Hand-over after the visit to a group of science centres

They want a tabletop animatronic robot face for talks on emotion and robotics. It must show joy, anger, sadness and surprise, and mime speech. They will take five a year.

What it must do:
- Read from 5 m away: a face at least 200 mm wide.
- Brows tilt 35° either way, each on its own.
- Eyes look 25° to each side, 10° up and 20° down, and stay within 1° of each other.
- Lids hide the eyes completely, and shut within 0.3 s.
- Each mouth corner moves 12 mm above and below level on its own.
- The mouth opens 25 mm, within 0.15 s.

Where it lives:
- Indoors, ten two-minute shows a day.
- At most 350 wide, 230 deep and 450 mm high in any expression, loose cables aside. At most 1.5 kg, as presenters carry it.
- It stands loose on staff desks. In public areas it is bolted through the table with M6 or 1/4 inch bolts.
- Children will press an eye or the nose: 30 N must break nothing.
- Pupils should see from the sides and back how it works.

What it connects to:
- Their 5 V, 10 A supply with a T plug. The face may draw 25 W at most.
- A computer's USB port, and their resistor-ladder keypad on a three-pole plug at 2.54 mm pitch.
- One switch, within the presenter's reach, that stops all movement.

Their technicians must be able to change a worn drive with hand tools, without damaging other parts.

Money: bought parts and material should stay below €250 a unit. We are a small exhibition workshop. There is no budget for moulds, and one fitter builds each unit at a bench with hand tools.

**Design reasoning**

**Turning expressions into axes**

The brief asks for two brows, two mouth corners, eyes that turn and nod, lids and a jaw. Linking the eyes to each other, and the lids to each other, leaves eight axes. The forces are small except for one: a 30 N finger on an eye or the nose. That load sizes the structure; the drives only have to be quick.

Eight 9 g micro servos suit the price. Each gives 0.11 N·m and 490°/s at 5 V, or 6.9 N at its 16 mm horn. All eight stalled take 8 × 0.6 = 4.8 A, or 24 W, which just fits the 25 W limit. Eight larger servos, which draw more when stalled, would break that limit.

**A flat face in layers**

A soft moulded skin would look more human, but it needs a mould, and small servos would have to stretch it. A flat white plate with separate moving features reads better from 5 m and needs no tooling. It is 225 mm wide and 3 mm thick.

Behind it, six 50 mm standoffs lead to a 4 mm rear plate. The brow and mouth servos sit on two small plates in between, and their heads look through keyholes in the face. So brows and mouth corners ride directly on servo horns, with no linkage.

All plates are laser-cut cast acrylic. Those of the stand and the rear plate are clear, so pupils can see in. The same plates in aluminium would hide the works and weigh over twice as much.

**Two eyes that agree**

A servo for each eye would add two lots of gear slack and setting error to a 1° allowance. Instead, one yaw servo moves both eyes through a tie bar, with 16 mm levers throughout. Four fits lie between one eye and the other, with 0.05 mm of play each. At 30° of yaw this gives 0.2 / (16 × cos 30°) = 0.8°, before any tilt of the axles in their sleeves. The tie bar runs 28 mm below the middle of the 10.8 mm sleeves, where tilt turns each axle's play into 0.05 × 28 / 5.4 = 0.26 mm. That makes (2 × 0.26 + 2 × 0.05) / (16 × cos 30°) = 2.6°. A light spring on each eye must turn it against the other through the tie bar, so that all four fits always bear on the same side.

Printed nylon bores would not hold such fits. Each eye therefore turns on a stainless axle in a reamed brass sleeve, and the links run on turned brass pins.

The eyes hang on a printed nylon cradle that nods about the line through both eye centres. A straight push on an eye thus puts no torque on the pitch servo. The beam is 12 high and 11 deep. With 30 N on one eye it sees 713 N·mm, or 3 MPa. The sloping stem into the eye sees more: 30 N × 11 mm on a section of 7 × 5.9 mm gives 8 MPa. The nearer stud carries 25 N; at its 4 mm clip groove, 25 × 3.7 mm gives 15 MPa. I estimate that the eye gives way by about 1 mm, and the lid is 2 mm away.

**Lids on the same axis**

The lids are shells 42 mm inside, around 38 mm balls. They run on the tips of the cradle's studs, so they stay concentric with the balls. One bridge joins them, and one servo turns them.

They turn 113° from wide open to shut. That is a lot for a pushrod, so the lever's travel is centred: it stays 33° away from dead centre at both ends. The stems and levers of the eyes leave downward, under the open lids.

**Lips that change length**

From a mouth corner to the middle of the lower lip is 40 mm with the jaw shut and the corner low, and 79 mm with the jaw on its stops. A rigid link cannot follow, so each lip is two soft extension springs set to a curve. At 79 mm a lower spring pulls (79 − 45) × 0.017 = 0.58 N.

Every loop swivels on its own flanged brass sleeve, so no screw pinches the wire. At the corners the lower lip runs 6 mm in front of the upper one, and the 4 mm coils pass each other.

**A jaw that swings under the face**

The chin hangs on two arms hinged 62 mm behind the face. At 30° the middle of the lower lip, which stands in front of the chin, has dropped 35 mm. A 16 mm horn works a 24 mm tail, which gives 0.165 N·m. The two lower springs ask about 2 × 0.58 N × 62 mm = 0.07 N·m. The horn turns 46° for those 30°, in 0.09 s unloaded. Brass stops catch both arms at 33°, so a hand on the chin cannot drive the linkage over centre.

**Standing up to children**

Two clear uprights carry the rear plate on a step, with four steel angle brackets. A shoulder-shaped front plate 305 mm wide gives the footing, and dips in the middle to let the chin swing over it. A base plate ties the uprights together and has four 6.6 mm holes for the table bolts.

The uprights' notches open downward, so cement alone would hold them to the bolted base. Four angles of 2 mm steel are therefore screwed to the uprights and held down by the table bolts. If a child pulls the top backward with 50 N, each front angle takes 50 × 390 × 84 / (2 × (84² + 26²)) = 106 N. The bolt is 16 mm from the upright; there, 106 × 16 N·mm on a section of 19.4 × 2 mm gives 131 MPa, and the steel yields at 140 MPa or more.

Without a foot, the loose head would tip forward at an estimated 13.1 N × 42 / 390 = 1.4 N at the top. A steel foot, screwed to the front plate, reaches 25 mm beyond the nose, 94 mm ahead of the centre of mass. Tipping then takes 13.5 N × 94 / 390 = 3.3 N.

The nose is 4 mm sheet, cemented in with two tabs. With 30 N sideways at its tip, the lower tab alone would see 37 N × 24 mm on 10 × 4 mm, or 33 MPa, against about 70 MPa for acrylic.

**Making five a year**

- Sheet pieces are cut by laser. Eyes of links and the studs' holes are then drilled and reamed in a jig.
- Cradle, hubs, lids and bridge are sintered from nylon powder, since their shapes would need moulds otherwise. Balls and irises are printed in resin for a smooth surface.
- Pins, studs, sleeves, axles and bushes are turned from bar.
- Foot, angles and brackets are bent from sheet steel.
- Cut acrylic is annealed before cementing. Its screws have lock nuts or nylon patches, because liquid thread locker crazes it.

Servos, springs, standoffs, clips, plugs and screws are bought.

**Power, signals and leads**

An ATmega328P board behind the rear plate sends eight pulse signals. It has a 5 A main fuse, and a resettable fuse for each servo. A rocker switch in the red supply wire cuts every drive. Supply and serial cables leave through glands in the uprights, and a tie grips the keypad lead. The yaw servo rides on the cradle, so its lead has a slack loop.

**Building and servicing**

The stand with its jaw, the eye cradle and the head are built separately. The head then goes onto the uprights, the face onto the head, and the brows and lips go on last, from the front.

Links slide onto their pins and are held by E-clips. The pitch and lid servos are staggered by 32 mm, so a straight driver reaches each horn. Both uprights are cut alike, and the unused servo window in the left one lets a driver reach the jaw horn. No drive sits behind a glued joint.

**Check against the brief**

The model that follows still lacks the eye springs, lids that shut further, a radius at the roots of the nose's tabs, and eye linkages that give way. These hold up its release.

- Face width: met, 225 mm.
- Joy, anger, sadness, surprise and speech: the axes allow them; whether viewers recognise them from 5 m is to be tried out.
- Brows: met, ±40°.
- Eyes: met, ±30°, 15° up and 25° down. Agreement: missed as drawn; sideways play alone allows 0.8° at the worst yaw, tilt of the axles makes it 2.6°, and any error in setting the pins and balls adds to it. Still to be worked out: where the springs hook on, so that they load the axles as well as the pins and clear the pushrods, and a force that beats friction without burdening the yaw servo. To be tested with the eye springs.
- Lids: seen from straight ahead, their shut edge lies 23 × sin 56° = 19.07 mm below the middle of the balls, whose radius is 19 mm. Slack in the linkage can use that up, so they must shut a few degrees further. Shutting takes 113 / 490 = 0.23 s unloaded; to be tested.
- Mouth corners: met, 14.5 mm up and 13.9 mm down.
- Mouth opening: met, 35 mm at the middle of the lip. Its time, 0.09 s unloaded, is to be tested.
- Size: met, 305 wide, 227 deep from foot to uprights, and 394 high with a brow fully raised.
- Mass: estimated at 1.41 kg, to which the supply, serial and keypad leads add some 0.05 kg; to be weighed.
- Power: 24.2 W with everything stalled, at a nominal 0.6 A each. That spares only 3%, so the stall current must be measured before release.
- Supply, USB and keypad: met, with a T plug, a USB A plug and three poles at 2.54 mm.
- Stop switch: it cuts every drive, but the lip springs still pull an open jaw with up to 0.07 N·m. If the limp servo doesn't hold that, the hinge needs added friction.
- Table bolts: met; their holes fit, and the steel angles hold the uprights down.
- 30 N on eye or nose: on paper the nose's tab reaches about half its strength, and the eye's parts far less under a straight push. Sharp corners at the tab's root can nearly double its stress, so they need a radius. An off-centre push also drives the eye servos' plastic gears backward: at the iris's edge with 30 N × 9 mm = 0.27 N·m, against 0.11 N·m at stall. Their linkages must be made to give way, then tested.
- Visible works: met from the sides and back.
- Changing a drive: met by the layout. The yaw servo is the slow one, as the cradle must come out.
- Ten shows a day: to be tested. The servos have plastic gears, and a brow has only its servo's shaft as a bearing.
- €250: not costed; a priced parts list must come before release. Hobby servos, flat sheet and the absence of moulds serve it.

Weak spots still open: standing loose, the head still tips forward at an estimated 3.3 N at the top, so bolts are essential in public. The depth limit leaves just 3 mm for a longer foot, so the centres must be asked whether it may be clamped to desks. In a full frown with the jaw shut, the lower lip goes slack and hangs in two bows; shorter springs are to be worked out. When the switch opens, the servos go limp.

design.py (build123d, millimetres) builds the pieces and their assembly, and ends with product, the parts list, where each made piece names the folder of its shop programs. Its other words: bodies: what moves as one, the first standing still; joins: how the copies of a body hold; joints: a tree, each at 0 in the pose drawn; flexible: thin and springy; stops: copies that meet at the end of a range; loops: pins that close a linkage; springs: their two ends; cables: drawn only; order: each copy with the way it comes from, and how far; show: about six seconds of the product at work; beside: lies by the product; yearly: how many are made in a year; spec: the ratings, loads, sizes and flows of such a product; drives: what moves each axis. Part 1 of 2:

FILE: design.py
"""Animatronic expressive robot face: eight micro servos behind a flat acrylic face."""
import math

from build123d import *


# ---------------------------------------------------------------- sheet and holes
THIN, THICK = 3, 4  # cast acrylic; slots follow the thickness of the batch
PLAY = 0.2  # of a tab in its slot
FIT = 0.3  # of a pivot in its hole, and of a printed piece in its seat
M2_HOLE, M3_HOLE = 2.2, 3.3
TAB, TAB_CHAMFER = 10, 0.5
LEAD_IN = 0.4  # chamfer at a bore or a shaft's end
NUT_SEAT, NUT_SLOT = 4, 10  # from a plate's edge to its captive nut, and to the slot's end
SCREW_HEAD = {2: (4.0, 1.6), 3: (5.6, 2.4)}  # ISO 7045: across, high
NUT = {2: (4.0, 1.6), 3: (5.5, 2.4), 12: (15, 2.8)}  # ISO 4032, and a gland's lock nut: across flats, high
LOCK_COLLAR = {2: 0.6, 3: 1.6}  # ISO 10511
CLIP = {3.2: (7, 0.6), 4: (9, 0.7)}  # DIN 6799, by its groove: across, thick
RUN = 0.05  # of a turned pin in its reamed hole, and of a clip in its groove

# ---------------------------------------------------------------- face: its front is y = 0
FACE_TOP, FACE_BOTTOM = 390, 80
NOTCH_HALF, NOTCH_TOP = 48, 130
CHEEK_EDGE = [(91, 160, 120), (112.7, 219, 40), (110.2, FACE_TOP, 42)]  # x, z, radius
JOWL = (79.5, FACE_BOTTOM, 29)
FACE_SCREWS = [(66, 383), (105.5, 233), (85, 162)]
EYE_X, EYE_Z, EYE_HOLE = 57.5, 304, 48
NOSE_TOP, NOSE_BOTTOM, NOSE_ROOT = 292, 191, 3
NOSE_POINT, NOSE_ROUND = 25.5, 6  # how far its sides would meet in front of the face
NOSE_TABS = (211, 272)
CHIN_HALF, CHIN_TOP, CHIN_CORNER = 46.5, 126, 76.5
CHIN_EDGE = [(0, 64.3, 180), (31, 67.2, 50)]
CHIN_SCREW_X, CHIN_SCREW_Z = 41, 86.5

# ---------------------------------------------------------------- 9 g micro servo: z = 0 is the case's shoulder
SERVO_L, SERVO_W, SERVO_H = 22.5, 12, 24
SERVO_MID = 5.25  # from the shaft to the middle of the case
SERVO_WINDOW, SERVO_HOLES, SERVO_LUGS = (23, 12.5), 28, 32.5
LUG_TOP, LUG_BOTTOM = -4, -6.5
BOSS_D, BOSS_H, PIP_D, PIP_X = 11.6, 4, 5.5, 6
SPLINE_D, SPLINE_ROOT, SPLINE_TEETH, SPLINE_TOP = 4.8, 4.3, 20, 7.5
HORN_HUB, HORN_T, HORN_R, HORN_TIP = 7, 1.5, 16, 5
HORN_TOP = SPLINE_TOP + HORN_T
LEAD_Z, LEAD_WAY = -20, (1.2, 4.2)  # where its lead leaves, and the notch that lets the lead through the window
SERVO_Y = THIN + 0.5  # shoulders of the brow and lip servos
HORN_Y = SERVO_Y - HORN_TOP

# ---------------------------------------------------------------- brows
BROW_X, BROW_Z = 36, 353
BROW_KEYHOLE, BROW_KEYHOLE_CORNER, BROW_PIP = 13, 3, 9.5  # a rounded square, and how far its narrower notch reaches outward from the shaft
BROW_SCREW_R, BROW_SCREW_ANGLE = 13, 20
BROW_WASHER = (2.2, 5, 1)  # nylon, under the outer screw's head
BROW_CENTRE_WASHER = (2.2, 6, 1)  # brass
BROW_RAISED = {-1: 0, 1: 5}  # degrees, left and right
BROW_ARCH = [(-7.5, 4.3), (28, 10.1), (73.4, -8.6)]
BROW_UNDER = [(72.4, -11), (35, 1), (-3.5, -6.2)]
BROW_HEEL, BROW_TIP = (-11.5, -2), (74, -10.2)

# ---------------------------------------------------------------- mouth
LIP_X, LIP_Z = 31.5, 131
LIP_WINDOW, LIP_WINDOW_TOP, LIP_PIP, LIP_PIP_TOP, CHIN_RELIEF = 14, 138, 7, 141, 119
CORNER_RAISED = {-1: 62, 1: 43}  # degrees, left and right
CORNER_RANGE = (-60, 65)  # at its lowest a corner lies below the middles of both lips
CHIN_POST_Z = 120.5  # the middle of the lower lip, on the chin
UPPER_POST_Z = 138  # the middle of the upper lip is held on the face, so that it can arch
LIP_POST, CHIN_POST, POST_AF = 6, 10, 4
# Every loop of the lips swivels on a flanged sleeve of its own. A post carries two sleeves, flanges outward, and its screw clamps only
# these and the spacer or washer between them, so a loop is captive, but free to turn and to tilt toward the pull.
LIP_SLEEVE_BORE, LIP_JOURNAL_D, LIP_JOURNAL, LIP_FLANGE_D, LIP_FLANGE = 2.1, 3, 2, 5, 0.5
LIP_SLEEVE_L = LIP_FLANGE + LIP_JOURNAL
LIP_SLEEVE_PROFILE = [(LIP_FLANGE_D / 2, 0), (LIP_FLANGE_D / 2, LIP_FLANGE), (LIP_JOURNAL_D / 2, LIP_FLANGE), (LIP_JOURNAL_D / 2, LIP_SLEEVE_L)]
LIP_SPACER = (2.2, 5, 4)  # at a corner it keeps the lower lip in front of the upper one
LIP_WASHER = (2.2, 5, 0.3)  # ISO 7089 M2: in the middle of a lip it parts the two loops
# Each lip is two soft springs, set by hand to their curves before they are fitted; the horns and the jaw draw them straight.
# With the jaw on its stops the lower two pull with 0.6 N each at most and ask 0.07 N m of it; their hard-drawn wire then bears 530 MPa at the loops, of 950 allowed.
LIP_D, LIP_WIRE, LIP_PITCH = 4, 0.3, 0.5
LIP_LOOP, LIP_BARE = LIP_D - 2 * LIP_WIRE, 3.5  # inside of a full loop, and from its post to the first coil
UPPER_LIP_FREE, LOWER_LIP_FREE = 38, 45  # between the centres of the loops, once the curve is set
UPPER_LIP = {-1: [(-35, 141), (-28, 138.5), (-15, 138)], 1: [(34, 141), (16, 139)]}
LOWER_LIP = {-1: [(-38.5, 139), (-33, 130.5), (-22.5, 123.5), (-10, 120.3)], 1: [(34, 135), (24.5, 131), (14.5, 129), (7, 124.5)]}

# ---------------------------------------------------------------- head frame
FACE_STANDOFF, SERVO_STANDOFF, STANDOFF_AF = 50, 40, 5.5
REAR_Y = THIN + FACE_STANDOFF
BACK_Y = REAR_Y + THICK
REAR_BOTTOM = 145
REAR_CORNER = (87, REAR_BOTTOM, 10)
SERVO_PLATE_Y = REAR_Y - SERVO_STANDOFF
BROW_PLATE_EDGE = [(62, BROW_Z - 12, 4), (62, BROW_Z + 24, 8)]
MOUTH_PLATE_EDGE = [(43, LIP_Z - 13, 3), (43, LIP_Z + 28, 6), (26, LIP_Z + 49, 6)]
FACE_STANDOFFS = [(s * x, z) for x, z in FACE_SCREWS for s in (-1, 1)]
BROW_STANDOFFS = [(-48, 370), (48, 370), (0, 349)]
MOUTH_STANDOFFS = [(-20, 173), (20, 173), (0, 155)]
REAR_WINDOWS = [(0, 305, 160, 60), (0, 251, 68, 28), (-82, 202, 22, 44), (82, 202, 22, 44)]  # x, z, wide, high
SUPPORT_X, SUPPORT_H, SUPPORT_NOSE = 90, 44, 14  # inner face of an eye support
CHEEK_X, CHEEK_H = 45, 44  # inner face of a servo cheek
TAB_PITCH = 26

# ---------------------------------------------------------------- eyes: y and z count from the line through their centres
EYE_Y = 9
BALL_D, IRIS_D, PUPIL_D = 38, 18, 8
BALL_WALL, BALL_BACK, BALL_SEAT, IRIS_SEAT = 1.5, 7, 13, 15.5
DRIFT_WAY, AXLE_WAY = 3, 6  # a drift from above pushes the unclipped axle out through the bottom of the ball
LID_IN, LID_OUT, LID_OPEN = 42, 46, 57
LID_SPAN, LID_LOW = 122, 56  # shut, its edge lies that far below the line of sight, and it hides the whole ball
LID_SHUT = LID_OPEN + LID_LOW
LID_REAR = 180 - LID_OPEN - LID_SPAN  # the open lid's rear edge, in degrees above the rear horizontal
LID_BOSS, LID_ROOT, LID_END, LID_KEY = 10, 20.3, 25, 2
LID_LEVER = -53  # degrees above the rear horizontal
BRIDGE_D, BRIDGE_NECK = 8, 6
GAP, END_PLAY = 0.3, 0.5  # beside a moving piece, and at each end of the cradle and the lids
# Stems, levers and tie bar leave the eyes downward, so they pass under the open lids even when the eyes look down.
BEAM_FRONT, BEAM_BACK, BEAM_TOP, BEAM_BOTTOM, BEAM_CORNER = 29, 40, -6, -18, 4
BEAM_SHORT = 1  # of the ears' outer faces, to clear the nuts in the eye supports
STEM_W, STEM_TOP, STEM_BOTTOM, STEM_FOOT = 7, 6, -4, 18
STEM_KNEE, STEM_WAIST = (17.5, -8.8), (22.5, -11)
EAR_X, EAR_T, EAR_D, EAR_KNEE, EAR_ARM = 83.5, 5, 11, (15, -10), 10
FORK_X, FORK_T = 17, 2.5  # the inner bearings of the lids
DECK_FRONT, DECK_BOTTOM, DECK_T, YAW_Y = 12, -15, 4, 22  # seat and shaft of the yaw servo
# Each eye turns in metal: a sleeve is bonded into its stem, and an axle runs in it. Both cheeks of the hub's fork are reamed in line and locate
# the axle: it is a light press in the lower one, up to its head, and is clipped over the upper one. Nothing squeezes the fork, so its end play stays.
SLEEVE_BORE, SLEEVE_D, SLEEVE_FLANGE_D, SLEEVE_FLANGE = 4, 5, 6, 0.5
SLEEVE_L = SLEEVE_FLANGE + STEM_TOP - STEM_BOTTOM + GAP
SLEEVE_PROFILE = [(SLEEVE_FLANGE_D / 2, 0), (SLEEVE_FLANGE_D / 2, SLEEVE_FLANGE), (SLEEVE_D / 2, SLEEVE_FLANGE), (SLEEVE_D / 2, SLEEVE_L - 0.2), (SLEEVE_D / 2 - 0.2, SLEEVE_L)]
HUB_W, HUB_FRONT, HUB_THROAT, HUB_COLLAR, HUB_TOP, HUB_FOOT = 7, 8, 4.3, 11, 10, -12
HUB_END_PLAY = 0.6  # of the fork on the sleeve
HUB_GAP_TOP = STEM_TOP + SLEEVE_FLANGE + RUN
HUB_GAP_FOOT = HUB_GAP_TOP - SLEEVE_L - HUB_END_PLAY
AXLE_HEAD_D, AXLE_HEAD, AXLE_SEAT, AXLE_PRESS, AXLE_CLIP, AXLE_TIP = 5.5, 1, 6, 0.03, 3.2, 1.4
AXLE_R, AXLE_SEAT_R = (SLEEVE_BORE - RUN) / 2, (SLEEVE_BORE + AXLE_PRESS) / 2
AXLE_GROOVE = AXLE_HEAD + HUB_TOP - HUB_FOOT + GAP  # from the outer face of its head
AXLE_L = AXLE_GROOVE + CLIP[AXLE_CLIP][1] + RUN + AXLE_TIP
AXLE_PROFILE = [(AXLE_HEAD_D / 2, 0), (AXLE_HEAD_D / 2, AXLE_HEAD), (AXLE_SEAT_R, AXLE_HEAD), (AXLE_SEAT_R, AXLE_HEAD + AXLE_SEAT),
                (AXLE_R, AXLE_HEAD + AXLE_SEAT + LEAD_IN), (AXLE_R, AXLE_L - LEAD_IN), (AXLE_R - LEAD_IN, AXLE_L)]
LEVER_T, LEVER_W = 3, 6
LEVER_Z = DECK_BOTTOM - HORN_TOP  # underside of the eyes' levers, level with the yaw horn
HUB_ARM = [(0, -5.5), (HUB_W / 2, -5.5), (13, -15), (13, LEVER_Z), (10.5, LEVER_Z), (BALL_BACK, -15), (3, HUB_FOOT), (0, HUB_FOOT)]
STUD_D, STUD_HEAD, STUD_JOURNAL, STUD_CLIP, STUD_TIP, STUD_TIP_L = 8, 2, 5, 4, 3, 4.5
STUD_GROOVE = STUD_HEAD + THICK + GAP  # from the top of its head, as are the next two
STUD_SHOULDER = STUD_HEAD + THICK + SUPPORT_X - (EYE_X + LID_END + END_PLAY)
STUD_L = STUD_SHOULDER + STUD_TIP_L
STUD_PROFILE = [(STUD_D / 2, 0), (STUD_D / 2, STUD_HEAD), ((STUD_JOURNAL - RUN) / 2, STUD_HEAD), ((STUD_JOURNAL - RUN) / 2, STUD_SHOULDER - LEAD_IN),
                ((STUD_JOURNAL - RUN) / 2 - LEAD_IN, STUD_SHOULDER), (STUD_TIP / 2, STUD_SHOULDER), (STUD_TIP / 2, STUD_L - LEAD_IN), (STUD_TIP / 2 - LEAD_IN, STUD_L)]
PITCH_SERVO, LID_SERVO = (6, -64), (6, -96)  # their shafts are staggered, so a straight driver reaches each horn past the other servo
LINK_X = CHEEK_X + LUG_BOTTOM - HORN_TOP  # plane of the faces of their horns and levers

# ---------------------------------------------------------------- pushrods and tie bar: each slides onto its pins, and clips keep it there
LINK_BORE, LINK_EYE, ROD_W, TIE_W = 4, 9, 6, 7
LINK_COLLAR_D, LINK_COLLAR, LINK_CLIP, LINK_TIP = 6, 1, 3.2, 1.4
LINK_JOURNAL = THIN + GAP

# ---------------------------------------------------------------- stand and jaw
SHOULDER_Y = 5  # far enough forward for the head to stand on a slope of 11 degrees
SHOULDER_HALF = 152.5
SHOULDER_EDGE = [(SHOULDER_HALF, 56, 45), (51, 50.5, 200)]
COLLAR = (0, 44, 200)
UPRIGHT_X = 51  # inner face
UPRIGHT_FRONT, UPRIGHT_BACK, UPRIGHT_TOP = SHOULDER_Y + THICK, 178, 257
LEAD_NOTCH = (14, 7)  # lets a lead pass under the upright
UPRIGHT_EDGE = [(UPRIGHT_BACK, 0, 2), (UPRIGHT_BACK, 24, 20), (98, UPRIGHT_TOP, 16), (BACK_Y, UPRIGHT_TOP, 2), (BACK_Y, REAR_BOTTOM),
                (41, REAR_BOTTOM, 6), (UPRIGHT_FRONT, 111, 10)]  # the rear plate stands on its step
SHOULDER_TAB_Z, STAND_TAB = 26, 20
BASE_FRONT, BASE_BACK, BASE_TABS = 70, 172, (92, 150)
BASE_BOLT_X, BASE_BOLT_HOLE = 35, 6.6  # for M6 or 1/4 inch bolts through a table, where visitors may touch the head
GLANDS, GLAND_HOLE = {-1: (90, 54), 1: (108, 125)}, 12.3  # supply at the left, serial line at the right
UPRIGHT_WINDOW = (95, 175, 26, 66)
LEAD_TIE, LEAD_TIE_HOLES, LEAD_TIE_BAND, LEAD_TIE_HEAD = (42, 100), 8, (2.5, 1), 4.5  # grips the keypad lead
BRACKET_LEG, BRACKET_W, BRACKET_T, BRACKET_CORNER, BRACKET_HOLE, BRACKET_Z = 17, 12, 1.5, 2, 11, (163, 241)
ANGLE_LEGS, ANGLE_W, ANGLE_T, ANGLE_SCREW_Z = (24, 17), 26, 2, 15  # the table bolts hold the uprights down through these
FOOT_FRONT, FOOT_W, FOOT_LEG, FOOT_CORNER, FOOT_SCREW = -49, 50, 24, 8, (18, 14)  # 25 beyond the nose, for a head that stands loose
JAW_Y, JAW_Z, JAW_OPEN = 62, 135, 30
JAW_STOP, STOP_D, STOP_L, STOP_ALONG = 33, 6, 12, 20  # a hand on the chin brings both arms onto their stops at this angle
JAW_TAIL, JAW_HORN_ANGLE = 1.5 * HORN_R, 23
JAW_SERVO = (102, 90)
ARM_X = CHIN_SCREW_X - THIN / 2
ARM_EDGE = [(THIN, 78), (26, 78, 14), (JAW_Y + 6, JAW_Z - 3), (JAW_Y - 4, JAW_Z + 5), (28, 107, 12), (THIN, 107)]
ARM_EYE, ARM_TAIL_END = 15, 10
CROSS_Z, CROSS_DEPTH = 97, 26
BUSH_D, BUSH_JOURNAL, BUSH_BORE = 9, 5, 3.2
BUSH_COLLAR = UPRIGHT_X - (ARM_X + THIN + GAP)
BUSH_L = UPRIGHT_X - (ARM_X - GAP)
BUSH_PROFILE = [(BUSH_D / 2, 0), (BUSH_D / 2, BUSH_COLLAR), (BUSH_JOURNAL / 2, BUSH_COLLAR), (BUSH_JOURNAL / 2, BUSH_L - 0.3), (BUSH_JOURNAL / 2 - 0.3, BUSH_L)]
JAW_SERVO_X = UPRIGHT_X + THICK + LUG_TOP
JAW_HORN_COLLAR = LINK_COLLAR + JAW_SERVO_X - HORN_TOP - ARM_X  # brings the horn's pin in line with the arm's
WASHER = (3.2, 7, 0.5)  # ISO 7089 M3

# ---------------------------------------------------------------- controller board, in its own x and y
BOARD_W, BOARD_H, BOARD_T, BOARD_CORNER, BOARD_Z, BOARD_SPACER = 84, 70, 1.6, 3, 195, 10
BOARD_HOLES, BOARD_HOLE = [(x, y) for x in (-38, 38) for y in (-31, 31)], 3.2
BOARD_SPACERS = [(x, BOARD_Z + y) for x, y in BOARD_HOLES]
PIN_PITCH, PIN, PIN_HOLE = 2.54, 0.64, 1.2  # KK 254 headers
HEADERS = [(31.5 - 9 * k, 22) for k in range(8)] + [(-13, -28), (-25, -28)]  # eight servos, keypad, serial line
HEADER_H, PLUG_H = 3.2, 13
CORE_D, CORES = 1.2, ("#5a3420 plastic", "#b81c24 plastic", "#e07820 plastic")  # a lead's return, 5 V and signal
TERMINAL, TERMINAL_PITCH, TERMINAL_HOLE = (24, -29), 5.08, 1.3

# ---------------------------------------------------------------- loose on the table
SWITCH_BEZEL, SWITCH_BODY, SWITCH_ROCKER = (32, 25, 2.5), (28, 22, 19), (22, 17)  # KCD4 rocker switch
SWITCH_AT, SWITCH_TURN, SWITCH_THROW = (-283, -28), 12, 22
FRAME_SIZE, FRAME_WINDOW, FRAME_AT = (50, 42), (38, 28), (-300, 35)
SUPPLY_PLUG_AT, KEYPAD_PLUG_AT, SERIAL_PLUG_AT = (-410, 288), (66, 14), (153, -89)
T_PLUG, T_PLUG_POLES, T_PLUG_TAG, T_PLUG_BLADE = (13, 8, 7), 7, 5, (1.4, 8, 4)

SIDES = (-1, 1)
X, Y, Z = Vector(1, 0, 0), Vector(0, 1, 0), Vector(0, 0, 1)
CUT = Mode.SUBTRACT
ON_BASE = (Align.CENTER, Align.CENTER, Align.MIN)


# ================================================================ figures that several pieces share
def polar(r, degrees, about=(0, 0)):
    return about[0] + r * math.cos(math.radians(degrees)), about[1] + r * math.sin(math.radians(degrees))


def chord(radius, off):
    return math.sqrt(radius ** 2 - off ** 2)


def mouths(part, d):
    """The round edges of that diameter."""
    return part.edges().filter_by(GeomType.CIRCLE).filter_by(lambda edge: abs(2 * edge.radius - d) < 0.001)


def pair(x, y):
    return [(s * x, y) for s in SIDES]


def symmetric(half):
    """The corners of a right half, from the bottom up, followed by those of the left half."""
    return half + [(-x, *rest) for x, *rest in half[::-1] if x]


def outline(corners):
    """A figure through corners (x, y), or (x, y, radius) where they are rounded."""
    with BuildSketch() as figure:
        Polygon(*[c[:2] for c in corners], align=None)
        for x, y, *radius in corners:
            if radius:
                fillet(figure.vertices().sort_by_distance((x, y, 0))[0], radius[0])
    return figure.sketch


def lever(a, a_d, b, b_d):
    """Two circles and the straight flanks between them."""
    way = math.degrees(math.atan2(b[1] - a[1], b[0] - a[0]))
    flank = math.degrees(math.acos((a_d - b_d) / 2 / math.dist(a, b)))
    a1, a2, b1, b2 = (polar(d / 2, way + s * flank, c) for c, d in ((a, a_d), (b, b_d)) for s in SIDES)
    with BuildSketch() as figure:
        with BuildLine():
            Line(a1, b1)
            ThreePointArc(b1, polar(b_d / 2, way, b), b2)
            Line(b2, a2)
            ThreePointArc(a2, polar(-a_d / 2, way, a), a1)
        make_face()
    return figure.sketch


def servo_seat(foot_first=True):
    """Window and screw holes for a 9 g micro servo, about its shaft; one that goes in foot first needs a notch for its lead."""
    with BuildSketch() as figure:
        with Locations((SERVO_MID, 0)):
            RectangleRounded(*SERVO_WINDOW, 0.5)
            with Locations(*pair(SERVO_HOLES / 2, 0)):
                Circle(M2_HOLE / 2)
            if foot_first:
                Rectangle(SERVO_WINDOW[0] / 2 + LEAD_WAY[0], LEAD_WAY[1], align=(Align.MAX, Align.CENTER))
                Rectangle(SERVO_HOLES / 2, M2_HOLE, align=(Align.MAX, Align.CENTER))
    return figure.sketch


def nut_slot(d):
    """T-slot for a screw and its captive nut, from an edge along +x."""
    flats, high = NUT[d]
    with BuildSketch() as figure:
        Rectangle(NUT_SLOT, d + 0.3, align=(Align.MIN, Align.CENTER))
        with Locations((NUT_SEAT, 0)):
            Rectangle(high + 0.8, flats + PLAY / 2, align=(Align.MIN, Align.CENTER))
    return figure.sketch


def tab(length, width=TAB):
    """A tab along +x, with a lead-in at its end."""
    w, c = width / 2, TAB_CHAMFER
    return outline([(0, -w), (length - c, -w), (length, c - w), (length, w - c), (length - c, w), (0, w)])


def tabbed_plate(middle, high, nose):
    """A plate from the face to the rear plate, with two tabs and a captive nut; x is the product's y."""
    with BuildSketch() as figure:
        add(outline([(REAR_Y, middle - high / 2), (REAR_Y, middle + high / 2), (THIN + 1, middle + nose / 2, 4), (THIN + 1, middle - nose / 2, 4)]))
        with Locations(*[(REAR_Y, middle + s * TAB_PITCH / 2) for s in SIDES]):
            add(tab(THICK))
        with Locations(Location((REAR_Y, middle), 180)):
            add(nut_slot(3), mode=CUT)
    return figure.sketch


def spline_teeth(grow=0.0):
    return outline([polar((SPLINE_ROOT if k % 2 else SPLINE_D) / 2 + grow, k * 180 / SPLINE_TEETH) for k in range(2 * SPLINE_TEETH)])


def clip_groove(d, start):
    """The groove for a DIN 6799 clip: its middle along the pin, its width and its diameter."""
    wide = CLIP[d][1] + RUN
    return start + wide / 2, wide, d


def link_pin_profile(collar):
    radius, length = (LINK_BORE - RUN) / 2, collar + LINK_JOURNAL + CLIP[LINK_CLIP][1] + RUN + LINK_TIP
    return [(LINK_COLLAR_D / 2, 0), (LINK_COLLAR_D / 2, collar), (radius, collar), (radius, length - LEAD_IN), (radius - LEAD_IN, length)]


def jaw_stop():
    """The centre of a stop that the rear edge of a jaw arm meets."""
    (y0, z0, _), (y1, z1) = ARM_EDGE[1:3]
    slope = math.degrees(math.atan2(z1 - z0, y1 - y0))
    y, z = polar(STOP_D / 2, slope - 90, polar(STOP_ALONG, slope, (y0 - JAW_Y, z0 - JAW_Z)))
    return polar(math.hypot(y, z), math.degrees(math.atan2(z, y)) + JAW_STOP, (JAW_Y, JAW_Z))


LINK_SERVOS = {-1: PITCH_SERVO, 1: LID_SERVO}
CHEEK_Z = {s: EYE_Z + z - SERVO_MID for s, (y, z) in LINK_SERVOS.items()}
T_JOINTS = [(s * (CHEEK_X + THICK / 2), CHEEK_Z[s]) for s in SIDES] + pair(SUPPORT_X + THICK / 2, EYE_Z)
JAW_PIN = polar(JAW_TAIL, -JAW_OPEN / 2, (JAW_Y, JAW_Z))
JAW_HORN_PIN = polar(HORN_R, 180 + JAW_HORN_ANGLE, JAW_SERVO)


# ================================================================ face
def make_face_plate():
    with BuildPart() as part:
        with BuildSketch():
            add(outline(symmetric([(NOTCH_HALF, NOTCH_TOP), (NOTCH_HALF, FACE_BOTTOM, 1), JOWL, *CHEEK_EDGE])))
            with Locations(*pair(EYE_X, EYE_Z)):
                Circle(EYE_HOLE / 2, mode=CUT)
            with Locations(*FACE_STANDOFFS):
                Circle(M3_HOLE / 2, mode=CUT)
            with Locations((0, UPPER_POST_Z)):
                Circle(M2_HOLE / 2, mode=CUT)
            # keyholes for the heads of the brow and lip servos
            with Locations(*pair(BROW_X, BROW_Z)):
                RectangleRounded(BROW_KEYHOLE, BROW_KEYHOLE, BROW_KEYHOLE_CORNER, mode=CUT)
            with Locations(*pair(BROW_X + BROW_PIP / 2, BROW_Z)):
                RectangleRounded(BROW_PIP, LIP_PIP, 1, mode=CUT)
            with Locations(*pair(LIP_X, NOTCH_TOP)):
                RectangleRounded(LIP_WINDOW, 2 * (LIP_WINDOW_TOP - NOTCH_TOP), 1, mode=CUT)
                RectangleRounded(LIP_PIP, 2 * (LIP_PIP_TOP - NOTCH_TOP), 1, mode=CUT)
            with Locations(*[(0, z) for z in NOSE_TABS]):  # slots for the nose
                Rectangle(THICK + PLAY, TAB + PLAY, mode=CUT)
        extrude(amount=THIN)
    return part.part


def make_nose():
    with BuildPart() as part:
        with BuildSketch():
            add(outline([(0, NOSE_BOTTOM), (0, NOSE_TOP), (-NOSE_ROOT, NOSE_TOP, 1), (-NOSE_POINT, NOSE_BOTTOM, NOSE_ROUND)]))
            with Locations(*[(0, z) for z in NOSE_TABS]):
                add(tab(THIN))
        extrude(amount=THICK)
    return part.part


def make_chin():
    with BuildPart() as part:
        with BuildSketch():
            add(outline(symmetric([*CHIN_EDGE, (CHIN_HALF, CHIN_CORNER, 1), (CHIN_HALF, CHIN_TOP, 1)])))
            with Locations(*pair(LIP_X, CHIN_TOP)):
                RectangleRounded(LIP_WINDOW, 2 * (CHIN_TOP - CHIN_RELIEF), 3, mode=CUT)
            with Locations(*pair(CHIN_SCREW_X, CHIN_SCREW_Z), (0, CHIN_POST_Z)):
                Circle(M2_HOLE / 2, mode=CUT)
        extrude(amount=THIN)
    return part.part


def make_brow():
    with BuildPart() as part:
        with BuildSketch():
            with BuildLine():
                ThreePointArc(*BROW_ARCH)
                ThreePointArc(BROW_ARCH[-1], BROW_TIP, BROW_UNDER[0])
                ThreePointArc(*BROW_UNDER)
                ThreePointArc(BROW_UNDER[-1], BROW_HEEL, BROW_ARCH[0])
            make_face()
            with Locations((0, 0), polar(BROW_SCREW_R, BROW_SCREW_ANGLE)):
                Circle(M2_HOLE / 2, mode=CUT)
        extrude(amount=THIN)
    return part.part


def lip_spring(start, through, end):
    """A soft extension spring, set to a curve between two posts; each loop bears on the far side of its sleeve."""
    flat = [start[::2], *through, end[::2]]
    plan = Edge.make_spline([Vector(x, start[1], z) - Vector(start) for x, z in flat])
    curve = Edge.make_spline([plan @ (k / 12) + Y * (end[1] - start[1]) * (1 - math.cos(k * math.pi / 12)) / 2 for k in range(13)])
    bare, coil_r, loop_r = LIP_BARE, (LIP_D - LIP_WIRE) / 2, (LIP_LOOP + LIP_WIRE) / 2
    steps = 6 * round((curve.length - 2 * bare) / LIP_PITCH)
    coils = []
    for k in range(steps + 1):
        u = (bare + (curve.length - 2 * bare) * k / steps) / curve.length
        ring = Plane(curve @ u, (curve % u).cross(Y), curve % u)
        coils.append(ring.from_local_coords((*polar(coil_r, 60 * k), 0)))
    loops = []
    for post, other, first, side in ((curve @ 0, curve @ 1, coils[0], 1), (curve @ 1, curve @ 0, coils[-1], -1)):
        centre = post + Vector(other.X - post.X, 0, other.Z - post.Z).normalized() * (LIP_LOOP - LIP_JOURNAL_D) / 2
        way = math.degrees(math.atan2(first.Z - centre.Z, first.X - centre.X))
        loops.append([centre + Vector(x, 0, z) for x, z in (polar(loop_r, way + side * a) for a in range(45, 376, 30))])
    with BuildPart() as part:
        points = loops[0][::-1] + coils + loops[1]
        wire = Edge.make_spline(points)
        turns = len(points) // 6
        with BuildSketch(Plane(wire @ 0, z_dir=wire % 0)):
            Circle(LIP_WIRE / 2)
        sweep(path=Wire([wire.trim(k / turns, (k + 1) / turns) for k in range(turns)]))
    return part.part


def loop_height(outer, between):
    """From the end of a post to the middle of its inner or outer journal."""
    return LIP_FLANGE + LIP_JOURNAL / 2 + outer * (LIP_JOURNAL + between[2])


def corner_loop(s, layer):
    """Layer 0 is the upper lip's, on the inner sleeve; layer 1 the lower lip's, on the outer one."""
    x, z = polar(HORN_R, CORNER_RAISED[s], (LIP_X, LIP_Z))
    return s * x, HORN_Y - LIP_POST - loop_height(layer, LIP_SPACER), z


def middle_loop(s, layer):
    """The left half's loop is on the inner sleeve, and the right half's on the outer one."""
    post, z = ((LIP_POST, UPPER_POST_Z), (CHIN_POST, CHIN_POST_Z))[layer]
    return 0, -post - loop_height(s > 0, LIP_WASHER), z


def make_lip_sleeve():
    """Clamped to a post; a loop of a lip swivels on its journal"""
    return turned_piece(LIP_SLEEVE_PROFILE, LIP_SLEEVE_BORE)


def make_left_upper_lip():
    return lip_spring(corner_loop(-1, 0), UPPER_LIP[-1], middle_loop(-1, 0))


def make_right_upper_lip():
    return lip_spring(corner_loop(1, 0), UPPER_LIP[1], middle_loop(1, 0))


def make_left_lower_lip():
    return lip_spring(corner_loop(-1, 1), LOWER_LIP[-1], middle_loop(-1, 1))


def make_right_lower_lip():
    return lip_spring(corner_loop(1, 1), LOWER_LIP[1], middle_loop(1, 1))


# ================================================================ head frame
def make_rear_plate():
    with BuildPart() as part:
        with BuildSketch():
            add(outline(symmetric([REAR_CORNER, *CHEEK_EDGE[1:]])))
            for x, z, wide, high in REAR_WINDOWS:
                with Locations((x, z)):
                    RectangleRounded(wide, high, 8, mode=CUT)
            with Locations(*[(x, z + s * TAB_PITCH / 2) for x, z in T_JOINTS for s in SIDES]):
                Rectangle(THICK + PLAY, TAB + PLAY, mode=CUT)
            with Locations(*T_JOINTS, *FACE_STANDOFFS, *BROW_STANDOFFS, *MOUTH_STANDOFFS, *BOARD_SPACERS,
                           *[p for z in BRACKET_Z for p in pair(UPRIGHT_X + THICK + BRACKET_HOLE, z)]):
                Circle(M3_HOLE / 2, mode=CUT)
        extrude(amount=THICK)
    return part.part


def make_brow_plate():
    with BuildPart() as part:
        with BuildSketch():
            add(outline(symmetric(BROW_PLATE_EDGE)))
            with Locations(Location((BROW_X, BROW_Z), 0), Location((-BROW_X, BROW_Z), 180)):
                add(servo_seat(), mode=CUT)
            with Locations(*BROW_STANDOFFS):
                Circle(M3_HOLE / 2, mode=CUT)
        extrude(amount=THIN)
    return part.part


def make_mouth_plate():
    with BuildPart() as part:
        with BuildSketch():
            add(outline(symmetric(MOUTH_PLATE_EDGE)))
            with Locations(*[Location(spot, 90) for spot in pair(LIP_X, LIP_Z)]):
                add(servo_seat(), mode=CUT)
            with Locations(*MOUTH_STANDOFFS):
                Circle(M3_HOLE / 2, mode=CUT)
        extrude(amount=THIN)
    return part.part


def make_eye_support():
    with BuildPart() as part:
        with BuildSketch():
            add(tabbed_plate(EYE_Z, SUPPORT_H, SUPPORT_NOSE))
            with Locations((EYE_Y, EYE_Z)):
                Circle(STUD_JOURNAL / 2, mode=CUT)
        extrude(amount=THICK)
    return part.part


def make_servo_cheek():
    with BuildPart() as part:
        with BuildSketch():
            add(tabbed_plate(0, CHEEK_H, CHEEK_H))
            with Locations(Location((EYE_Y + PITCH_SERVO[0], SERVO_MID), -90)):
                add(servo_seat(), mode=CUT)
        extrude(amount=THICK)
    return part.part


def bent_angle(reach, rise, wide, t, corner, *holes):
    """Sheet steel with one leg along +x and one along +z; each hole is (x, y, z, diameter), with x = 0 in the rising leg."""
    with BuildPart() as part:
        with BuildSketch(Plane.XZ):
            add(outline([(0, 0, 2 * t), (reach, 0), (reach, t), (t, t, t), (t, rise), (0, rise)]))
        extrude(amount=wide / 2, both=True)
        fillet(part.edges().filter_by(Axis.Z).group_by(Axis.X)[-1] + part.edges().filter_by(Axis.X).group_by(Axis.Z)[-1], corner)
        for x, y, z, d in holes:
            with Locations(Location((x, y, z), (0, 0 if x else 90, 0))):
                Cylinder(d / 2, t, align=ON_BASE, mode=CUT)
    return part.part


def make_angle_bracket():
    return bent_angle(BRACKET_LEG, BRACKET_LEG, BRACKET_W, BRACKET_T, BRACKET_CORNER, (BRACKET_HOLE, 0, 0, M3_HOLE), (0, 0, BRACKET_HOLE, M3_HOLE))


# ================================================================ eyes
def make_eyeball():
    """A hollow ball that looks along +z: open at the back, with a seat for the iris."""
    outer, inner, seat = BALL_D / 2, BALL_D / 2 - BALL_WALL, (IRIS_D + FIT) / 2
    bore = (PUPIL_D + FIT) / 2
    with BuildPart() as part:
        with BuildSketch(Plane.XZ):
            with BuildLine():
                rim = ThreePointArc((chord(outer, BALL_BACK), -BALL_BACK), (outer, 0), (seat, chord(outer, seat)))
                room = ThreePointArc((chord(inner, BALL_BACK), -BALL_BACK), (inner, 0), (chord(inner, BALL_SEAT), BALL_SEAT))
                Polyline(rim @ 1, (seat, IRIS_SEAT), (bore, IRIS_SEAT), (bore, BALL_SEAT + LEAD_IN), (bore + LEAD_IN, BALL_SEAT), room @ 1)
                Line(room @ 0, rim @ 0)
            make_face()
        revolve(axis=Axis.Z)
        for way, turn in ((DRIFT_WAY, -90), (AXLE_WAY, 90)):
            Cylinder(way / 2, BALL_D, rotation=(turn, 0, 0), align=ON_BASE, mode=CUT)
    return part.part


def make_iris():
    """The insert in the front of a ball, with the hub in its opening as the pupil."""
    bore, rim = (PUPIL_D + FIT) / 2, IRIS_D / 2
    with BuildPart() as part:
        with BuildSketch(Plane.XZ):
            with BuildLine():
                dome = ThreePointArc(*[(r, chord(BALL_D / 2, r) - IRIS_SEAT) for r in (bore, (bore + rim) / 2, rim)])
                Polyline(dome @ 1, (rim, LEAD_IN), (rim - LEAD_IN, 0), (bore + LEAD_IN, 0), (bore, LEAD_IN), dome @ 0)
            make_face()
        revolve(axis=Axis.Z)
    return part.part


def make_eye_hub():
    """A fork round the cradle's stem, with the spigot for the ball in front, and the lever behind, under the stem"""
    nose, collar, half, top, foot = PUPIL_D / 2, HUB_COLLAR / 2, HUB_W / 2, HUB_GAP_TOP, HUB_GAP_FOOT
    with BuildPart() as part:
        with BuildSketch(Plane.XY.offset(HUB_FOOT)):
            add(outline(symmetric([(half, -HUB_FRONT), (half, half, half - 0.5)])))
        extrude(amount=HUB_TOP - HUB_FOOT)
        with BuildSketch():
            with BuildLine():
                dome = ThreePointArc(*[(r, -chord(BALL_D / 2, r)) for r in (0, nose / 2, nose)])
                Polyline(dome @ 1, (nose, -BALL_SEAT), (collar, -BALL_SEAT), (collar, 2 - BALL_SEAT), (half - 0.8, 1 - HUB_FRONT), (0, 1 - HUB_FRONT), dome @ 0)
            make_face()
        revolve(axis=Axis.Y)
        with BuildSketch(Plane.YZ):
            add(outline(HUB_ARM))
        extrude(amount=LEVER_W / 2, both=True)
        with BuildSketch(Plane.XY.offset(LEVER_Z)):
            add(outline(symmetric([(LEVER_W / 2, HUB_ARM[2][0]), (LEVER_W / 2, HORN_R + LEVER_W / 2 + 0.5, 2.5)])))
            with Locations((0, HORN_R)):
                Circle(M2_HOLE / 2, mode=CUT)
        extrude(amount=LEVER_T)
        with BuildSketch(Plane.YZ):  # the fork, with a lead-in behind the axle
            add(outline([(-HUB_THROAT, top), (-HUB_THROAT, foot), (half - 1, foot), (half, foot - LEAD_IN), (half, top + LEAD_IN), (half - 1, top)]))
        extrude(amount=HUB_W, both=True, mode=CUT)
        Cylinder(SLEEVE_BORE / 2, BALL_D, mode=CUT)
        chamfer(mouths(part, SLEEVE_BORE).group_by(Axis.Z)[0], GAP)
    return part.part


def cradle_arm():
    """From the beam forward to the line through the eyes."""
    y, z = EAR_KNEE
    with BuildSketch() as figure:
        add(lever((0, 0), EAR_D, EAR_KNEE, EAR_ARM))
        add(outline([(y, z + EAR_ARM / 2), (y, z - EAR_ARM / 2), (BEAM_FRONT, BEAM_BOTTOM), (BEAM_FRONT, BEAM_TOP)]))
    return figure.sketch


def make_cradle():
    """A beam behind the eyes with a stem into each, an ear at each end, two forks for the lids, and the seat of the yaw servo"""
    end, stem, slot = EAR_X + EAR_T, STEM_W / 2, (BRIDGE_NECK + FIT) / 2
    heel = HUB_THROAT + STEM_BOTTOM - BEAM_BOTTOM  # the stem's underside falls at 45 degrees
    with BuildPart() as part:
        with BuildSketch(Plane.YZ):
            add(outline([(BEAM_FRONT, BEAM_BOTTOM), (BEAM_BACK, BEAM_BOTTOM, BEAM_CORNER), (BEAM_BACK, BEAM_TOP, BEAM_CORNER), (BEAM_FRONT, BEAM_TOP)]))
        extrude(amount=end - BEAM_SHORT, both=True)
        # stems
        with BuildSketch(*[Plane.YZ.offset(s * EYE_X) for s in SIDES]):
            add(outline([(0, STEM_BOTTOM), (HUB_THROAT, STEM_BOTTOM), (heel, BEAM_BOTTOM), (BEAM_FRONT, BEAM_BOTTOM), (BEAM_FRONT, BEAM_TOP),
                         (*STEM_WAIST, 2), STEM_KNEE, (HUB_THROAT, STEM_TOP), (0, STEM_TOP)]))
        extrude(amount=stem, both=True)
        with BuildSketch(Plane.XY.offset(BEAM_BOTTOM)), Locations(*pair(EYE_X, 0)):
            add(outline(symmetric([(stem, heel), (STEM_FOOT / 2, BEAM_FRONT)])))
        extrude(amount=STEM_WAIST[1] - BEAM_BOTTOM)
        with Locations(*[(s * EYE_X, 0, STEM_BOTTOM) for s in SIDES]):
            Cylinder(HUB_THROAT - GAP, STEM_TOP - STEM_BOTTOM, align=ON_BASE)
            Cylinder((SLEEVE_D + PLAY) / 2, STEM_TOP - STEM_BOTTOM, align=ON_BASE, mode=CUT)
        # ears, and forks that open to the front
        with BuildSketch(Plane.YZ.offset(EAR_X), Plane.YZ.offset(-end)):
            add(cradle_arm())
            Circle((STUD_JOURNAL + FIT) / 2, mode=CUT)
        extrude(amount=EAR_T)
        with BuildSketch(Plane.YZ.offset(FORK_X), Plane.YZ.offset(-FORK_X - FORK_T)):
            add(cradle_arm())
            Circle(slot, mode=CUT)
            add(outline([(0, -slot), (0, slot), (-2, slot), (-EAR_D / 2, slot + 1), (-EAR_D / 2, -slot - 1), (-2, -slot)]), mode=CUT)
        extrude(amount=FORK_T)
        # seat of the yaw servo, and lever for the pitch pushrod
        with BuildSketch(Plane.XY.offset(DECK_BOTTOM)):
            add(outline(symmetric([(FORK_X + 1, DECK_FRONT), (FORK_X + 1, BEAM_FRONT + 1)])))
            with Locations((-SERVO_MID, YAW_Y)):
                add(servo_seat(foot_first=False), mode=CUT)
        extrude(amount=DECK_T)
        with BuildSketch(Plane.YZ.offset(-LINK_X - LEVER_T)):
            add(lever((HORN_R, 0), LEVER_W + 1, ((BEAM_FRONT + BEAM_BACK) / 2, (BEAM_TOP + BEAM_BOTTOM) / 2), EAR_ARM))
            with Locations((HORN_R, 0)):
                Circle(M2_HOLE / 2, mode=CUT)
        extrude(amount=LEVER_T)
        chamfer(mouths(part, STUD_JOURNAL + FIT), LEAD_IN)
    return part.part


def make_tie_bar():
    """Links both eye levers to the horn of the yaw servo"""
    w, beam = TIE_W / 2, YAW_Y + HORN_R
    with BuildPart() as part:
        with BuildSketch():
            add(outline(symmetric([(EYE_X - w, beam - w, 4), (EYE_X - w, HORN_R), (EYE_X + w, HORN_R), (EYE_X + w, beam + w, 8)])))
            with Locations(*pair(EYE_X, HORN_R), (-SERVO_MID, beam)):
                Circle(LINK_EYE / 2)
                Circle(LINK_BORE / 2, mode=CUT)
        extrude(amount=THIN)
        chamfer(mouths(part, LINK_BORE).group_by(Axis.Z)[-1], GAP)
    return part.part


def make_eyelid():
    """A segment of a shell about x, from +y upward, with a keyed boss at each pole."""
    with BuildPart() as part:
        with BuildSketch():
            Circle(LID_OUT / 2)
            Circle(LID_IN / 2, mode=CUT)
            with Locations((0, LID_BOSS / 2 - 1)):
                Rectangle(LID_OUT + 2, LID_OUT, align=(Align.CENTER, Align.MIN), mode=Mode.INTERSECT)
        revolve(axis=Axis.X, revolution_arc=LID_SPAN)
        with BuildSketch(Plane.YZ.offset(LID_ROOT), Plane.YZ.offset(-LID_END)):
            Circle(LID_BOSS / 2)
            Circle((STUD_TIP + FIT) / 2, mode=CUT)
        extrude(amount=LID_END - LID_ROOT)
        with Locations(*pair(LID_END, 0)):
            Box(2 * LID_KEY, LID_KEY + FIT, LID_BOSS + 1, mode=CUT)
    return part.part


def make_lid_bridge():
    """The shaft between the lids: two necks that run in the cradle's forks, a key and a pilot at each end, and the lever"""
    half = EYE_X - LID_END
    with BuildPart() as part:
        with BuildSketch(Plane.YZ):
            Circle(BRIDGE_D / 2)
        extrude(amount=half, both=True)
        with BuildSketch(Plane.YZ):
            Rectangle(LID_KEY, BRIDGE_D - 1, rotation=LID_REAR)
        extrude(amount=half + LID_KEY - FIT, both=True)
        with BuildSketch(Plane.YZ):
            Circle(STUD_TIP / 2)
        extrude(amount=half + STUD_TIP_L, both=True)
        chamfer([e for end in (0, -1) for e in part.edges().group_by(Axis.X)[end]], LEAD_IN)
        with BuildSketch(*[Plane.YZ.offset(s * (FORK_X + FORK_T / 2)) for s in SIDES]):
            Circle(BRIDGE_D)
            Circle(BRIDGE_NECK / 2, mode=CUT)
        extrude(amount=FORK_T / 2 + END_PLAY, both=True, mode=CUT)
        with BuildSketch(Plane.YZ.offset(LINK_X)):
            add(lever((0, 0), LID_BOSS, polar(HORN_R, LID_LEVER), LEVER_W + 1))
            with Locations(polar(HORN_R, LID_LEVER)):
                Circle(M2_HOLE / 2, mode=CUT)
        extrude(amount=LEVER_T)
    return part.part


def turned_piece(profile, bore=0, grooves=()):
    with BuildPart() as part:
        with BuildSketch(Plane.XZ):
            add(outline([(bore / 2, 0), *profile, (bore / 2, profile[-1][1])]))
            for middle, wide, root in grooves:
                with Locations((root / 2, middle)):
                    Rectangle(root, wide, align=(Align.MIN, Align.CENTER), mode=CUT)
        revolve(axis=Axis.Z)
    return part.part


def make_eye_sleeve():
    """Reamed; the eye's weight rests on its flange"""
    return turned_piece(SLEEVE_PROFILE, SLEEVE_BORE)


def make_eye_axle():
    """Pushed up through the hub's fork and the sleeve, and clipped above them"""
    return turned_piece(AXLE_PROFILE, grooves=[clip_groove(AXLE_CLIP, AXLE_GROOVE)])


def make_eye_stud():
    """Pushed in through an eye support, and clipped behind it; the cradle runs on its journal and a lid on its tip"""
    return turned_piece(STUD_PROFILE, grooves=[clip_groove(STUD_CLIP, STUD_GROOVE)])


def make_link_pin(collar=LINK_COLLAR):
    """Tapped M2 and screwed tight to a horn or lever; a pushrod or the tie bar runs on it"""
    return turned_piece(link_pin_profile(collar), 2, [clip_groove(LINK_CLIP, collar + LINK_JOURNAL)])


def make_jaw_horn_pin():
    return make_link_pin(JAW_HORN_COLLAR)


def pushrod(centres):
    """A flat link with a reamed eye at each end"""
    with BuildPart() as part:
        with BuildSketch():
            Rectangle(centres, ROD_W, align=(Align.MIN, Align.CENTER))
            with Locations((0, 0), (centres, 0)):
                Circle(LINK_EYE / 2)
                Circle(LINK_BORE / 2, mode=CUT)
        extrude(amount=THIN)
        chamfer(mouths(part, LINK_BORE).group_by(Axis.Z)[-1], GAP)
    return part.part


def make_pitch_pushrod():
    return pushrod(math.hypot(*PITCH_SERVO))


def make_lid_pushrod():
    return pushrod(math.hypot(*LID_SERVO))


def make_jaw_pushrod():
    return pushrod(math.dist(JAW_PIN, JAW_HORN_PIN))


# ================================================================ stand and jaw
def make_shoulder_plate():
    with BuildPart() as part:
        with BuildSketch():
            add(outline(symmetric([(SHOULDER_HALF, 0, 1), *SHOULDER_EDGE, COLLAR])))
            with Locations(*pair(UPRIGHT_X + THICK / 2, SHOULDER_TAB_Z)):
                Rectangle(THICK + PLAY, STAND_TAB + PLAY, mode=CUT)
            with Locations(*pair(*FOOT_SCREW)):
                Circle(M3_HOLE / 2, mode=CUT)
        extrude(amount=THICK)
    return part.part


def make_upright():
    """One side of the neck."""
    notch_y, notch_z = UPRIGHT_FRONT + LEAD_NOTCH[0], LEAD_NOTCH[1]
    with BuildPart() as part:
        with BuildSketch():
            add(outline([(UPRIGHT_FRONT, notch_z), (notch_y, notch_z, 3), (notch_y, 0), *UPRIGHT_EDGE]))
            with Locations(Location((UPRIGHT_FRONT, SHOULDER_TAB_Z), 180)):
                add(tab(THICK, STAND_TAB))
            with Locations(*[(y, 0) for y in BASE_TABS]):
                Rectangle(STAND_TAB + PLAY, 2 * THICK + PLAY, mode=CUT)
            with Locations((JAW_Y, JAW_Z), jaw_stop(), *[(BACK_Y + BRACKET_HOLE, z) for z in BRACKET_Z], *[(y, ANGLE_SCREW_Z) for y in BASE_TABS]):
                Circle(M3_HOLE / 2, mode=CUT)
            with Locations(JAW_SERVO):
                add(servo_seat(foot_first=False), mode=CUT)
            with Locations(LEAD_TIE), Locations(*pair(LEAD_TIE_HOLES / 2, 0)):
                Circle(M3_HOLE / 2, mode=CUT)
            with Locations(*GLANDS.values()):
                Circle(GLAND_HOLE / 2, mode=CUT)
            with Locations(UPRIGHT_WINDOW[:2]):
                RectangleRounded(*UPRIGHT_WINDOW[2:], 10, mode=CUT)
        extrude(amount=THICK)
    return part.part


def make_base_plate():
    """Lies on the table and ties the uprights together; it can be bolted or clamped down"""
    with BuildPart() as part:
        with BuildSketch():
            with Locations((0, (BASE_FRONT + BASE_BACK) / 2)):
                Rectangle(2 * UPRIGHT_X, BASE_BACK - BASE_FRONT)
            with Locations(*[Location((s * UPRIGHT_X, y), 90 - 90 * s) for y in BASE_TABS for s in SIDES]):
                add(tab(THICK, STAND_TAB))
            with Locations(*[p for y in BASE_TABS for p in pair(BASE_BOLT_X, y)]):
                Circle(BASE_BOLT_HOLE / 2, mode=CUT)
        extrude(amount=THICK)
    return part.part


def make_base_angle():
    """Screwed to an upright, and held down by a table bolt"""
    return bent_angle(*ANGLE_LEGS, ANGLE_W, ANGLE_T, BRACKET_CORNER, (UPRIGHT_X - BASE_BOLT_X, 0, 0, BASE_BOLT_HOLE), (0, 0, ANGLE_SCREW_Z - THICK, M3_HOLE))


def make_foot():
    """Screwed to the front of the shoulder plate; it keeps a loose head from tipping forward"""
    return bent_angle(SHOULDER_Y - FOOT_FRONT, FOOT_LEG, FOOT_W, BRACKET_T, FOOT_CORNER, *[(0, x, z, M3_HOLE) for x, z in pair(*FOOT_SCREW)])


def make_jaw_arm():
    """From the chin to the hinge, and on to the tail that the servo works"""
    with BuildPart() as part:
        with BuildSketch():
            add(outline(ARM_EDGE))
            add(lever((JAW_Y, JAW_Z), ARM_EYE, JAW_PIN, ARM_TAIL_END))
            with Locations((JAW_Y, JAW_Z)):
                Circle((BUSH_JOURNAL + FIT) / 2, mode=CUT)
            with Locations(JAW_PIN):
                Circle(M2_HOLE / 2, mode=CUT)
            with Locations((THIN, CHIN_SCREW_Z)):
                add(nut_slot(2), mode=CUT)
            with Locations((THIN + CROSS_DEPTH / 2, CROSS_Z + THIN / 2)):
                Rectangle(TAB + PLAY, THIN + PLAY, mode=CUT)
        extrude(amount=THIN)
    return part.part


def make_jaw_cross_piece():
    """Holds the jaw arms apart, and backs the chin"""
    with BuildPart() as part:
        with BuildSketch():
            Rectangle(2 * ARM_X, CROSS_DEPTH)
            with Locations(*[Location((s * ARM_X, 0), 90 - 90 * s) for s in SIDES]):
                add(tab(THIN))
        extrude(amount=THIN)
    return part.part


def make_jaw_bush():
    """Clamped to an upright; the jaw arm runs on its journal"""
    return turned_piece(BUSH_PROFILE, BUSH_BORE)

# ================================================================ electrics
def make_controller_board():
    """ATmega328P servo controller"""
    with BuildPart() as part:
        with BuildSketch():
            RectangleRounded(BOARD_W, BOARD_H, BOARD_CORNER)
            with Locations(*BOARD_HOLES):
                Circle(BOARD_HOLE / 2, mode=CUT)
            with Locations(*HEADERS), GridLocations(PIN_PITCH, 0, 3, 1):
                Circle(PIN_HOLE / 2, mode=CUT)
            with Locations(TERMINAL), GridLocations(TERMINAL_PITCH, 0, 2, 1):
                Circle(TERMINAL_HOLE / 2, mode=CUT)
        extrude(amount=BOARD_T)
    return part.part


def make_switch_frame():
    with BuildPart() as part:
        with BuildSketch():
            RectangleRounded(*FRAME_SIZE, 1)
            RectangleRounded(*FRAME_WINDOW, 1.5, mode=CUT)
        extrude(amount=THICK)
    return part.part


# ================================================================ bought pieces
def make_servo_case():
    with BuildPart() as part:
        with BuildSketch():
            with Locations((SERVO_MID, 0)):
                RectangleRounded(SERVO_L, SERVO_W, 0.8)
        extrude(amount=-SERVO_H)
        with BuildSketch(Plane.XY.offset(LUG_BOTTOM)):
            with Locations((SERVO_MID, 0)):
                RectangleRounded(SERVO_LUGS, SERVO_W, 0.8)
                with Locations(*pair(SERVO_HOLES / 2, 0)):
                    Circle(M2_HOLE / 2, mode=CUT)
        extrude(amount=LUG_TOP - LUG_BOTTOM)
        with BuildSketch():
            Circle(BOSS_D / 2)
            with Locations((PIP_X, 0)):
                Circle(PIP_D / 2)
        extrude(amount=BOSS_H)
        Cylinder(SPLINE_D / 2 + 0.04, 2 * BOSS_H, mode=CUT)
    return part.part


def make_servo_output():
    with BuildPart() as part:
        Cylinder(SPLINE_D / 2, 2 * BOSS_H - 0.2)
        with BuildSketch():
            add(spline_teeth(-0.01))
        extrude(amount=SPLINE_TOP)
        with Locations((0, 0, SPLINE_TOP)):
            Hole(1, 5)
    return part.part


def make_screw_horn():
    """Comes with the servo. The spline carries its torque, and the screw only keeps it on; its holes are opened by hand"""
    with BuildPart() as part:
        with BuildSketch(Plane.XY.offset(SPLINE_TOP)):
            add(lever((0, 0), HORN_HUB, (HORN_R, 0), HORN_TIP))
            Circle(M2_HOLE / 2, mode=CUT)
            with Locations((BROW_SCREW_R, 0), (HORN_R, 0)):
                Circle(M2_HOLE / 2, mode=CUT)
        extrude(amount=HORN_T)
        with BuildSketch(Plane.XY.offset(BOSS_H + 0.5)):
            Circle(HORN_HUB / 2)
            add(spline_teeth(), mode=CUT)
        extrude(amount=SPLINE_TOP - BOSS_H - 0.5)
    return part.part


def make_screw(d, length):
    """ISO 7045 pan head screw with a cross recess."""
    across, high = SCREW_HEAD[d]
    with BuildPart() as part:
        with BuildSketch(Plane.XZ):
            add(outline([(0, -length), (0.38 * d, -length), (d / 2, 0.12 * d - length), (d / 2, 0), (across / 2, 0), (across / 2, high, high / 2), (0, high)]))
        revolve(axis=Axis.Z)
        with BuildSketch(Plane.XY.offset(high)):
            Rectangle(d, d / 4)
            Rectangle(d / 4, d)
        extrude(amount=-0.6 * high, mode=CUT)
    return part.part


def make_nut(d, lock=0.0):
    """ISO 4032 nut; with a nylon collar of that height, ISO 10511."""
    flats, high = NUT[d]
    with BuildPart() as part:
        with BuildSketch():
            RegularPolygon(flats / 2, 6, major_radius=False)
        extrude(amount=high)
        if lock:
            Cylinder(flats / 2 - 0.1, high + lock, align=ON_BASE)
        Cylinder(d / 2, 4 * high, mode=CUT)
    return part.part


def make_washer(bore, across, thick):
    """A washer, or a round spacer."""
    with BuildPart() as part:
        Cylinder(across / 2, thick, align=ON_BASE)
        Hole(bore / 2)
    return part.part


def make_standoff(length, d=3, flats=STANDOFF_AF):
    """Hexagon standoff, tapped from both ends."""
    with BuildPart() as part:
        with BuildSketch():
            RegularPolygon(flats / 2, 6, major_radius=False)
        extrude(amount=length)
        with Locations((0, 0, 0), (0, 0, length)):
            Cylinder(d / 2, 20, mode=CUT)
    return part.part


def make_clip(groove):
    """DIN 6799 E-clip, open toward +x."""
    across, thick = CLIP[groove]
    with BuildPart() as part:
        with BuildSketch():
            Circle(across / 2)
            Circle(groove / 2, mode=CUT)
            Rectangle(across, 0.85 * groove, align=(Align.MIN, Align.CENTER), mode=CUT)
        extrude(amount=thick)
    return part.part


def make_header():
    """KK 254 three-pin header with its polarising wall."""
    with BuildPart() as part:
        Box(3 * PIN_PITCH, 5.8, HEADER_H, align=ON_BASE)
        with Locations((0, -2.4, 0)):
            Box(2 * PIN_PITCH, 1, 11.7, align=ON_BASE)
        with Locations((0, 0, -3.4)), GridLocations(PIN_PITCH, 0, 3, 1):
            Box(PIN, PIN, 14.2, align=ON_BASE)
    return part.part


def make_plug():
    """Three-pole socket housing at 2.54 pitch, with two ribs that key it to the header's wall."""
    with BuildPart() as part:
        Box(3 * PIN_PITCH + 0.3, 3.6, PLUG_H, align=ON_BASE)
        with Locations(*pair(PIN_PITCH + 0.7, -2.2)):
            Box(1, 0.8, PLUG_H, align=ON_BASE)
        with GridLocations(PIN_PITCH, 0, 3, 1):
            Box(PIN - 0.02, PIN - 0.02, 8.5, align=ON_BASE, mode=CUT)
    return part.part


def make_terminal():
    """Two-pole screw terminal at 5.08 pitch; the wires come from -y."""
    with BuildPart() as part:
        with BuildSketch(Plane.YZ):
            add(outline([(-4.6, 0), (5.2, 0), (5.2, 9), (3, 13.8), (-3, 13.8), (-4.6, 9)]))
        extrude(amount=TERMINAL_PITCH, both=True)
        with GridLocations(TERMINAL_PITCH, 0, 2, 1):
            with Locations((0, 0, -3.5)):
                Cylinder(0.45, 3.5, align=ON_BASE)
            with Locations((0, 0, 13.8)):
                Hole(1.9, 2)
            with Locations((0, -4.6, 4.5)):
                Box(3.4, 8, 3.8, mode=CUT)
    return part.part


def make_cable_gland():
    """M12 x 1.5, drawn shut on its cable."""
    with BuildPart() as part:
        with BuildSketch(Plane.XZ):
            add(outline([(3.5, -8), (6, -8), (6, 5.5), (8.4, 5.5), (8.4, 16), (8, 17), (6, 22), (3.1, 22), (3.1, 14), (3.5, 14)]))
        revolve(axis=Axis.Z)
        with BuildSketch():
            RegularPolygon(7.5, 6, major_radius=False)
            Circle(3.5, mode=CUT)
        extrude(amount=3.5)
    return part.part


def make_switch_body():
    with BuildPart() as part:
        Box(*SWITCH_BEZEL, align=ON_BASE)
        chamfer(part.edges().group_by(Axis.Z)[-1], 1)
        Box(*SWITCH_BODY, align=(Align.CENTER, Align.CENTER, Align.MAX))
        with Locations(*[(x, 0, -SWITCH_BODY[2] - 4) for x in (-5, 5)]):
            Box(0.8, 6.3, 8)
        Box(SWITCH_ROCKER[0] + 2, SWITCH_ROCKER[1] + 0.4, 14, mode=CUT)
        Cylinder(1.05, SWITCH_ROCKER[1] + 3, rotation=(90, 0, 0), mode=CUT)
    return part.part


def make_switch_rocker():
    half = SWITCH_ROCKER[0] / 2
    with BuildPart() as part:
        with BuildSketch(Plane.XZ):
            add(outline([(half, -2), (half, 3.2), (0, 4.5, 20), (-half + 1.5, 8, 0.5), (-half, -2)]))
        extrude(amount=SWITCH_ROCKER[1] / 2, both=True)
        Cylinder(1, SWITCH_ROCKER[1] + 2.6, rotation=(90, 0, 0))
    return part.part
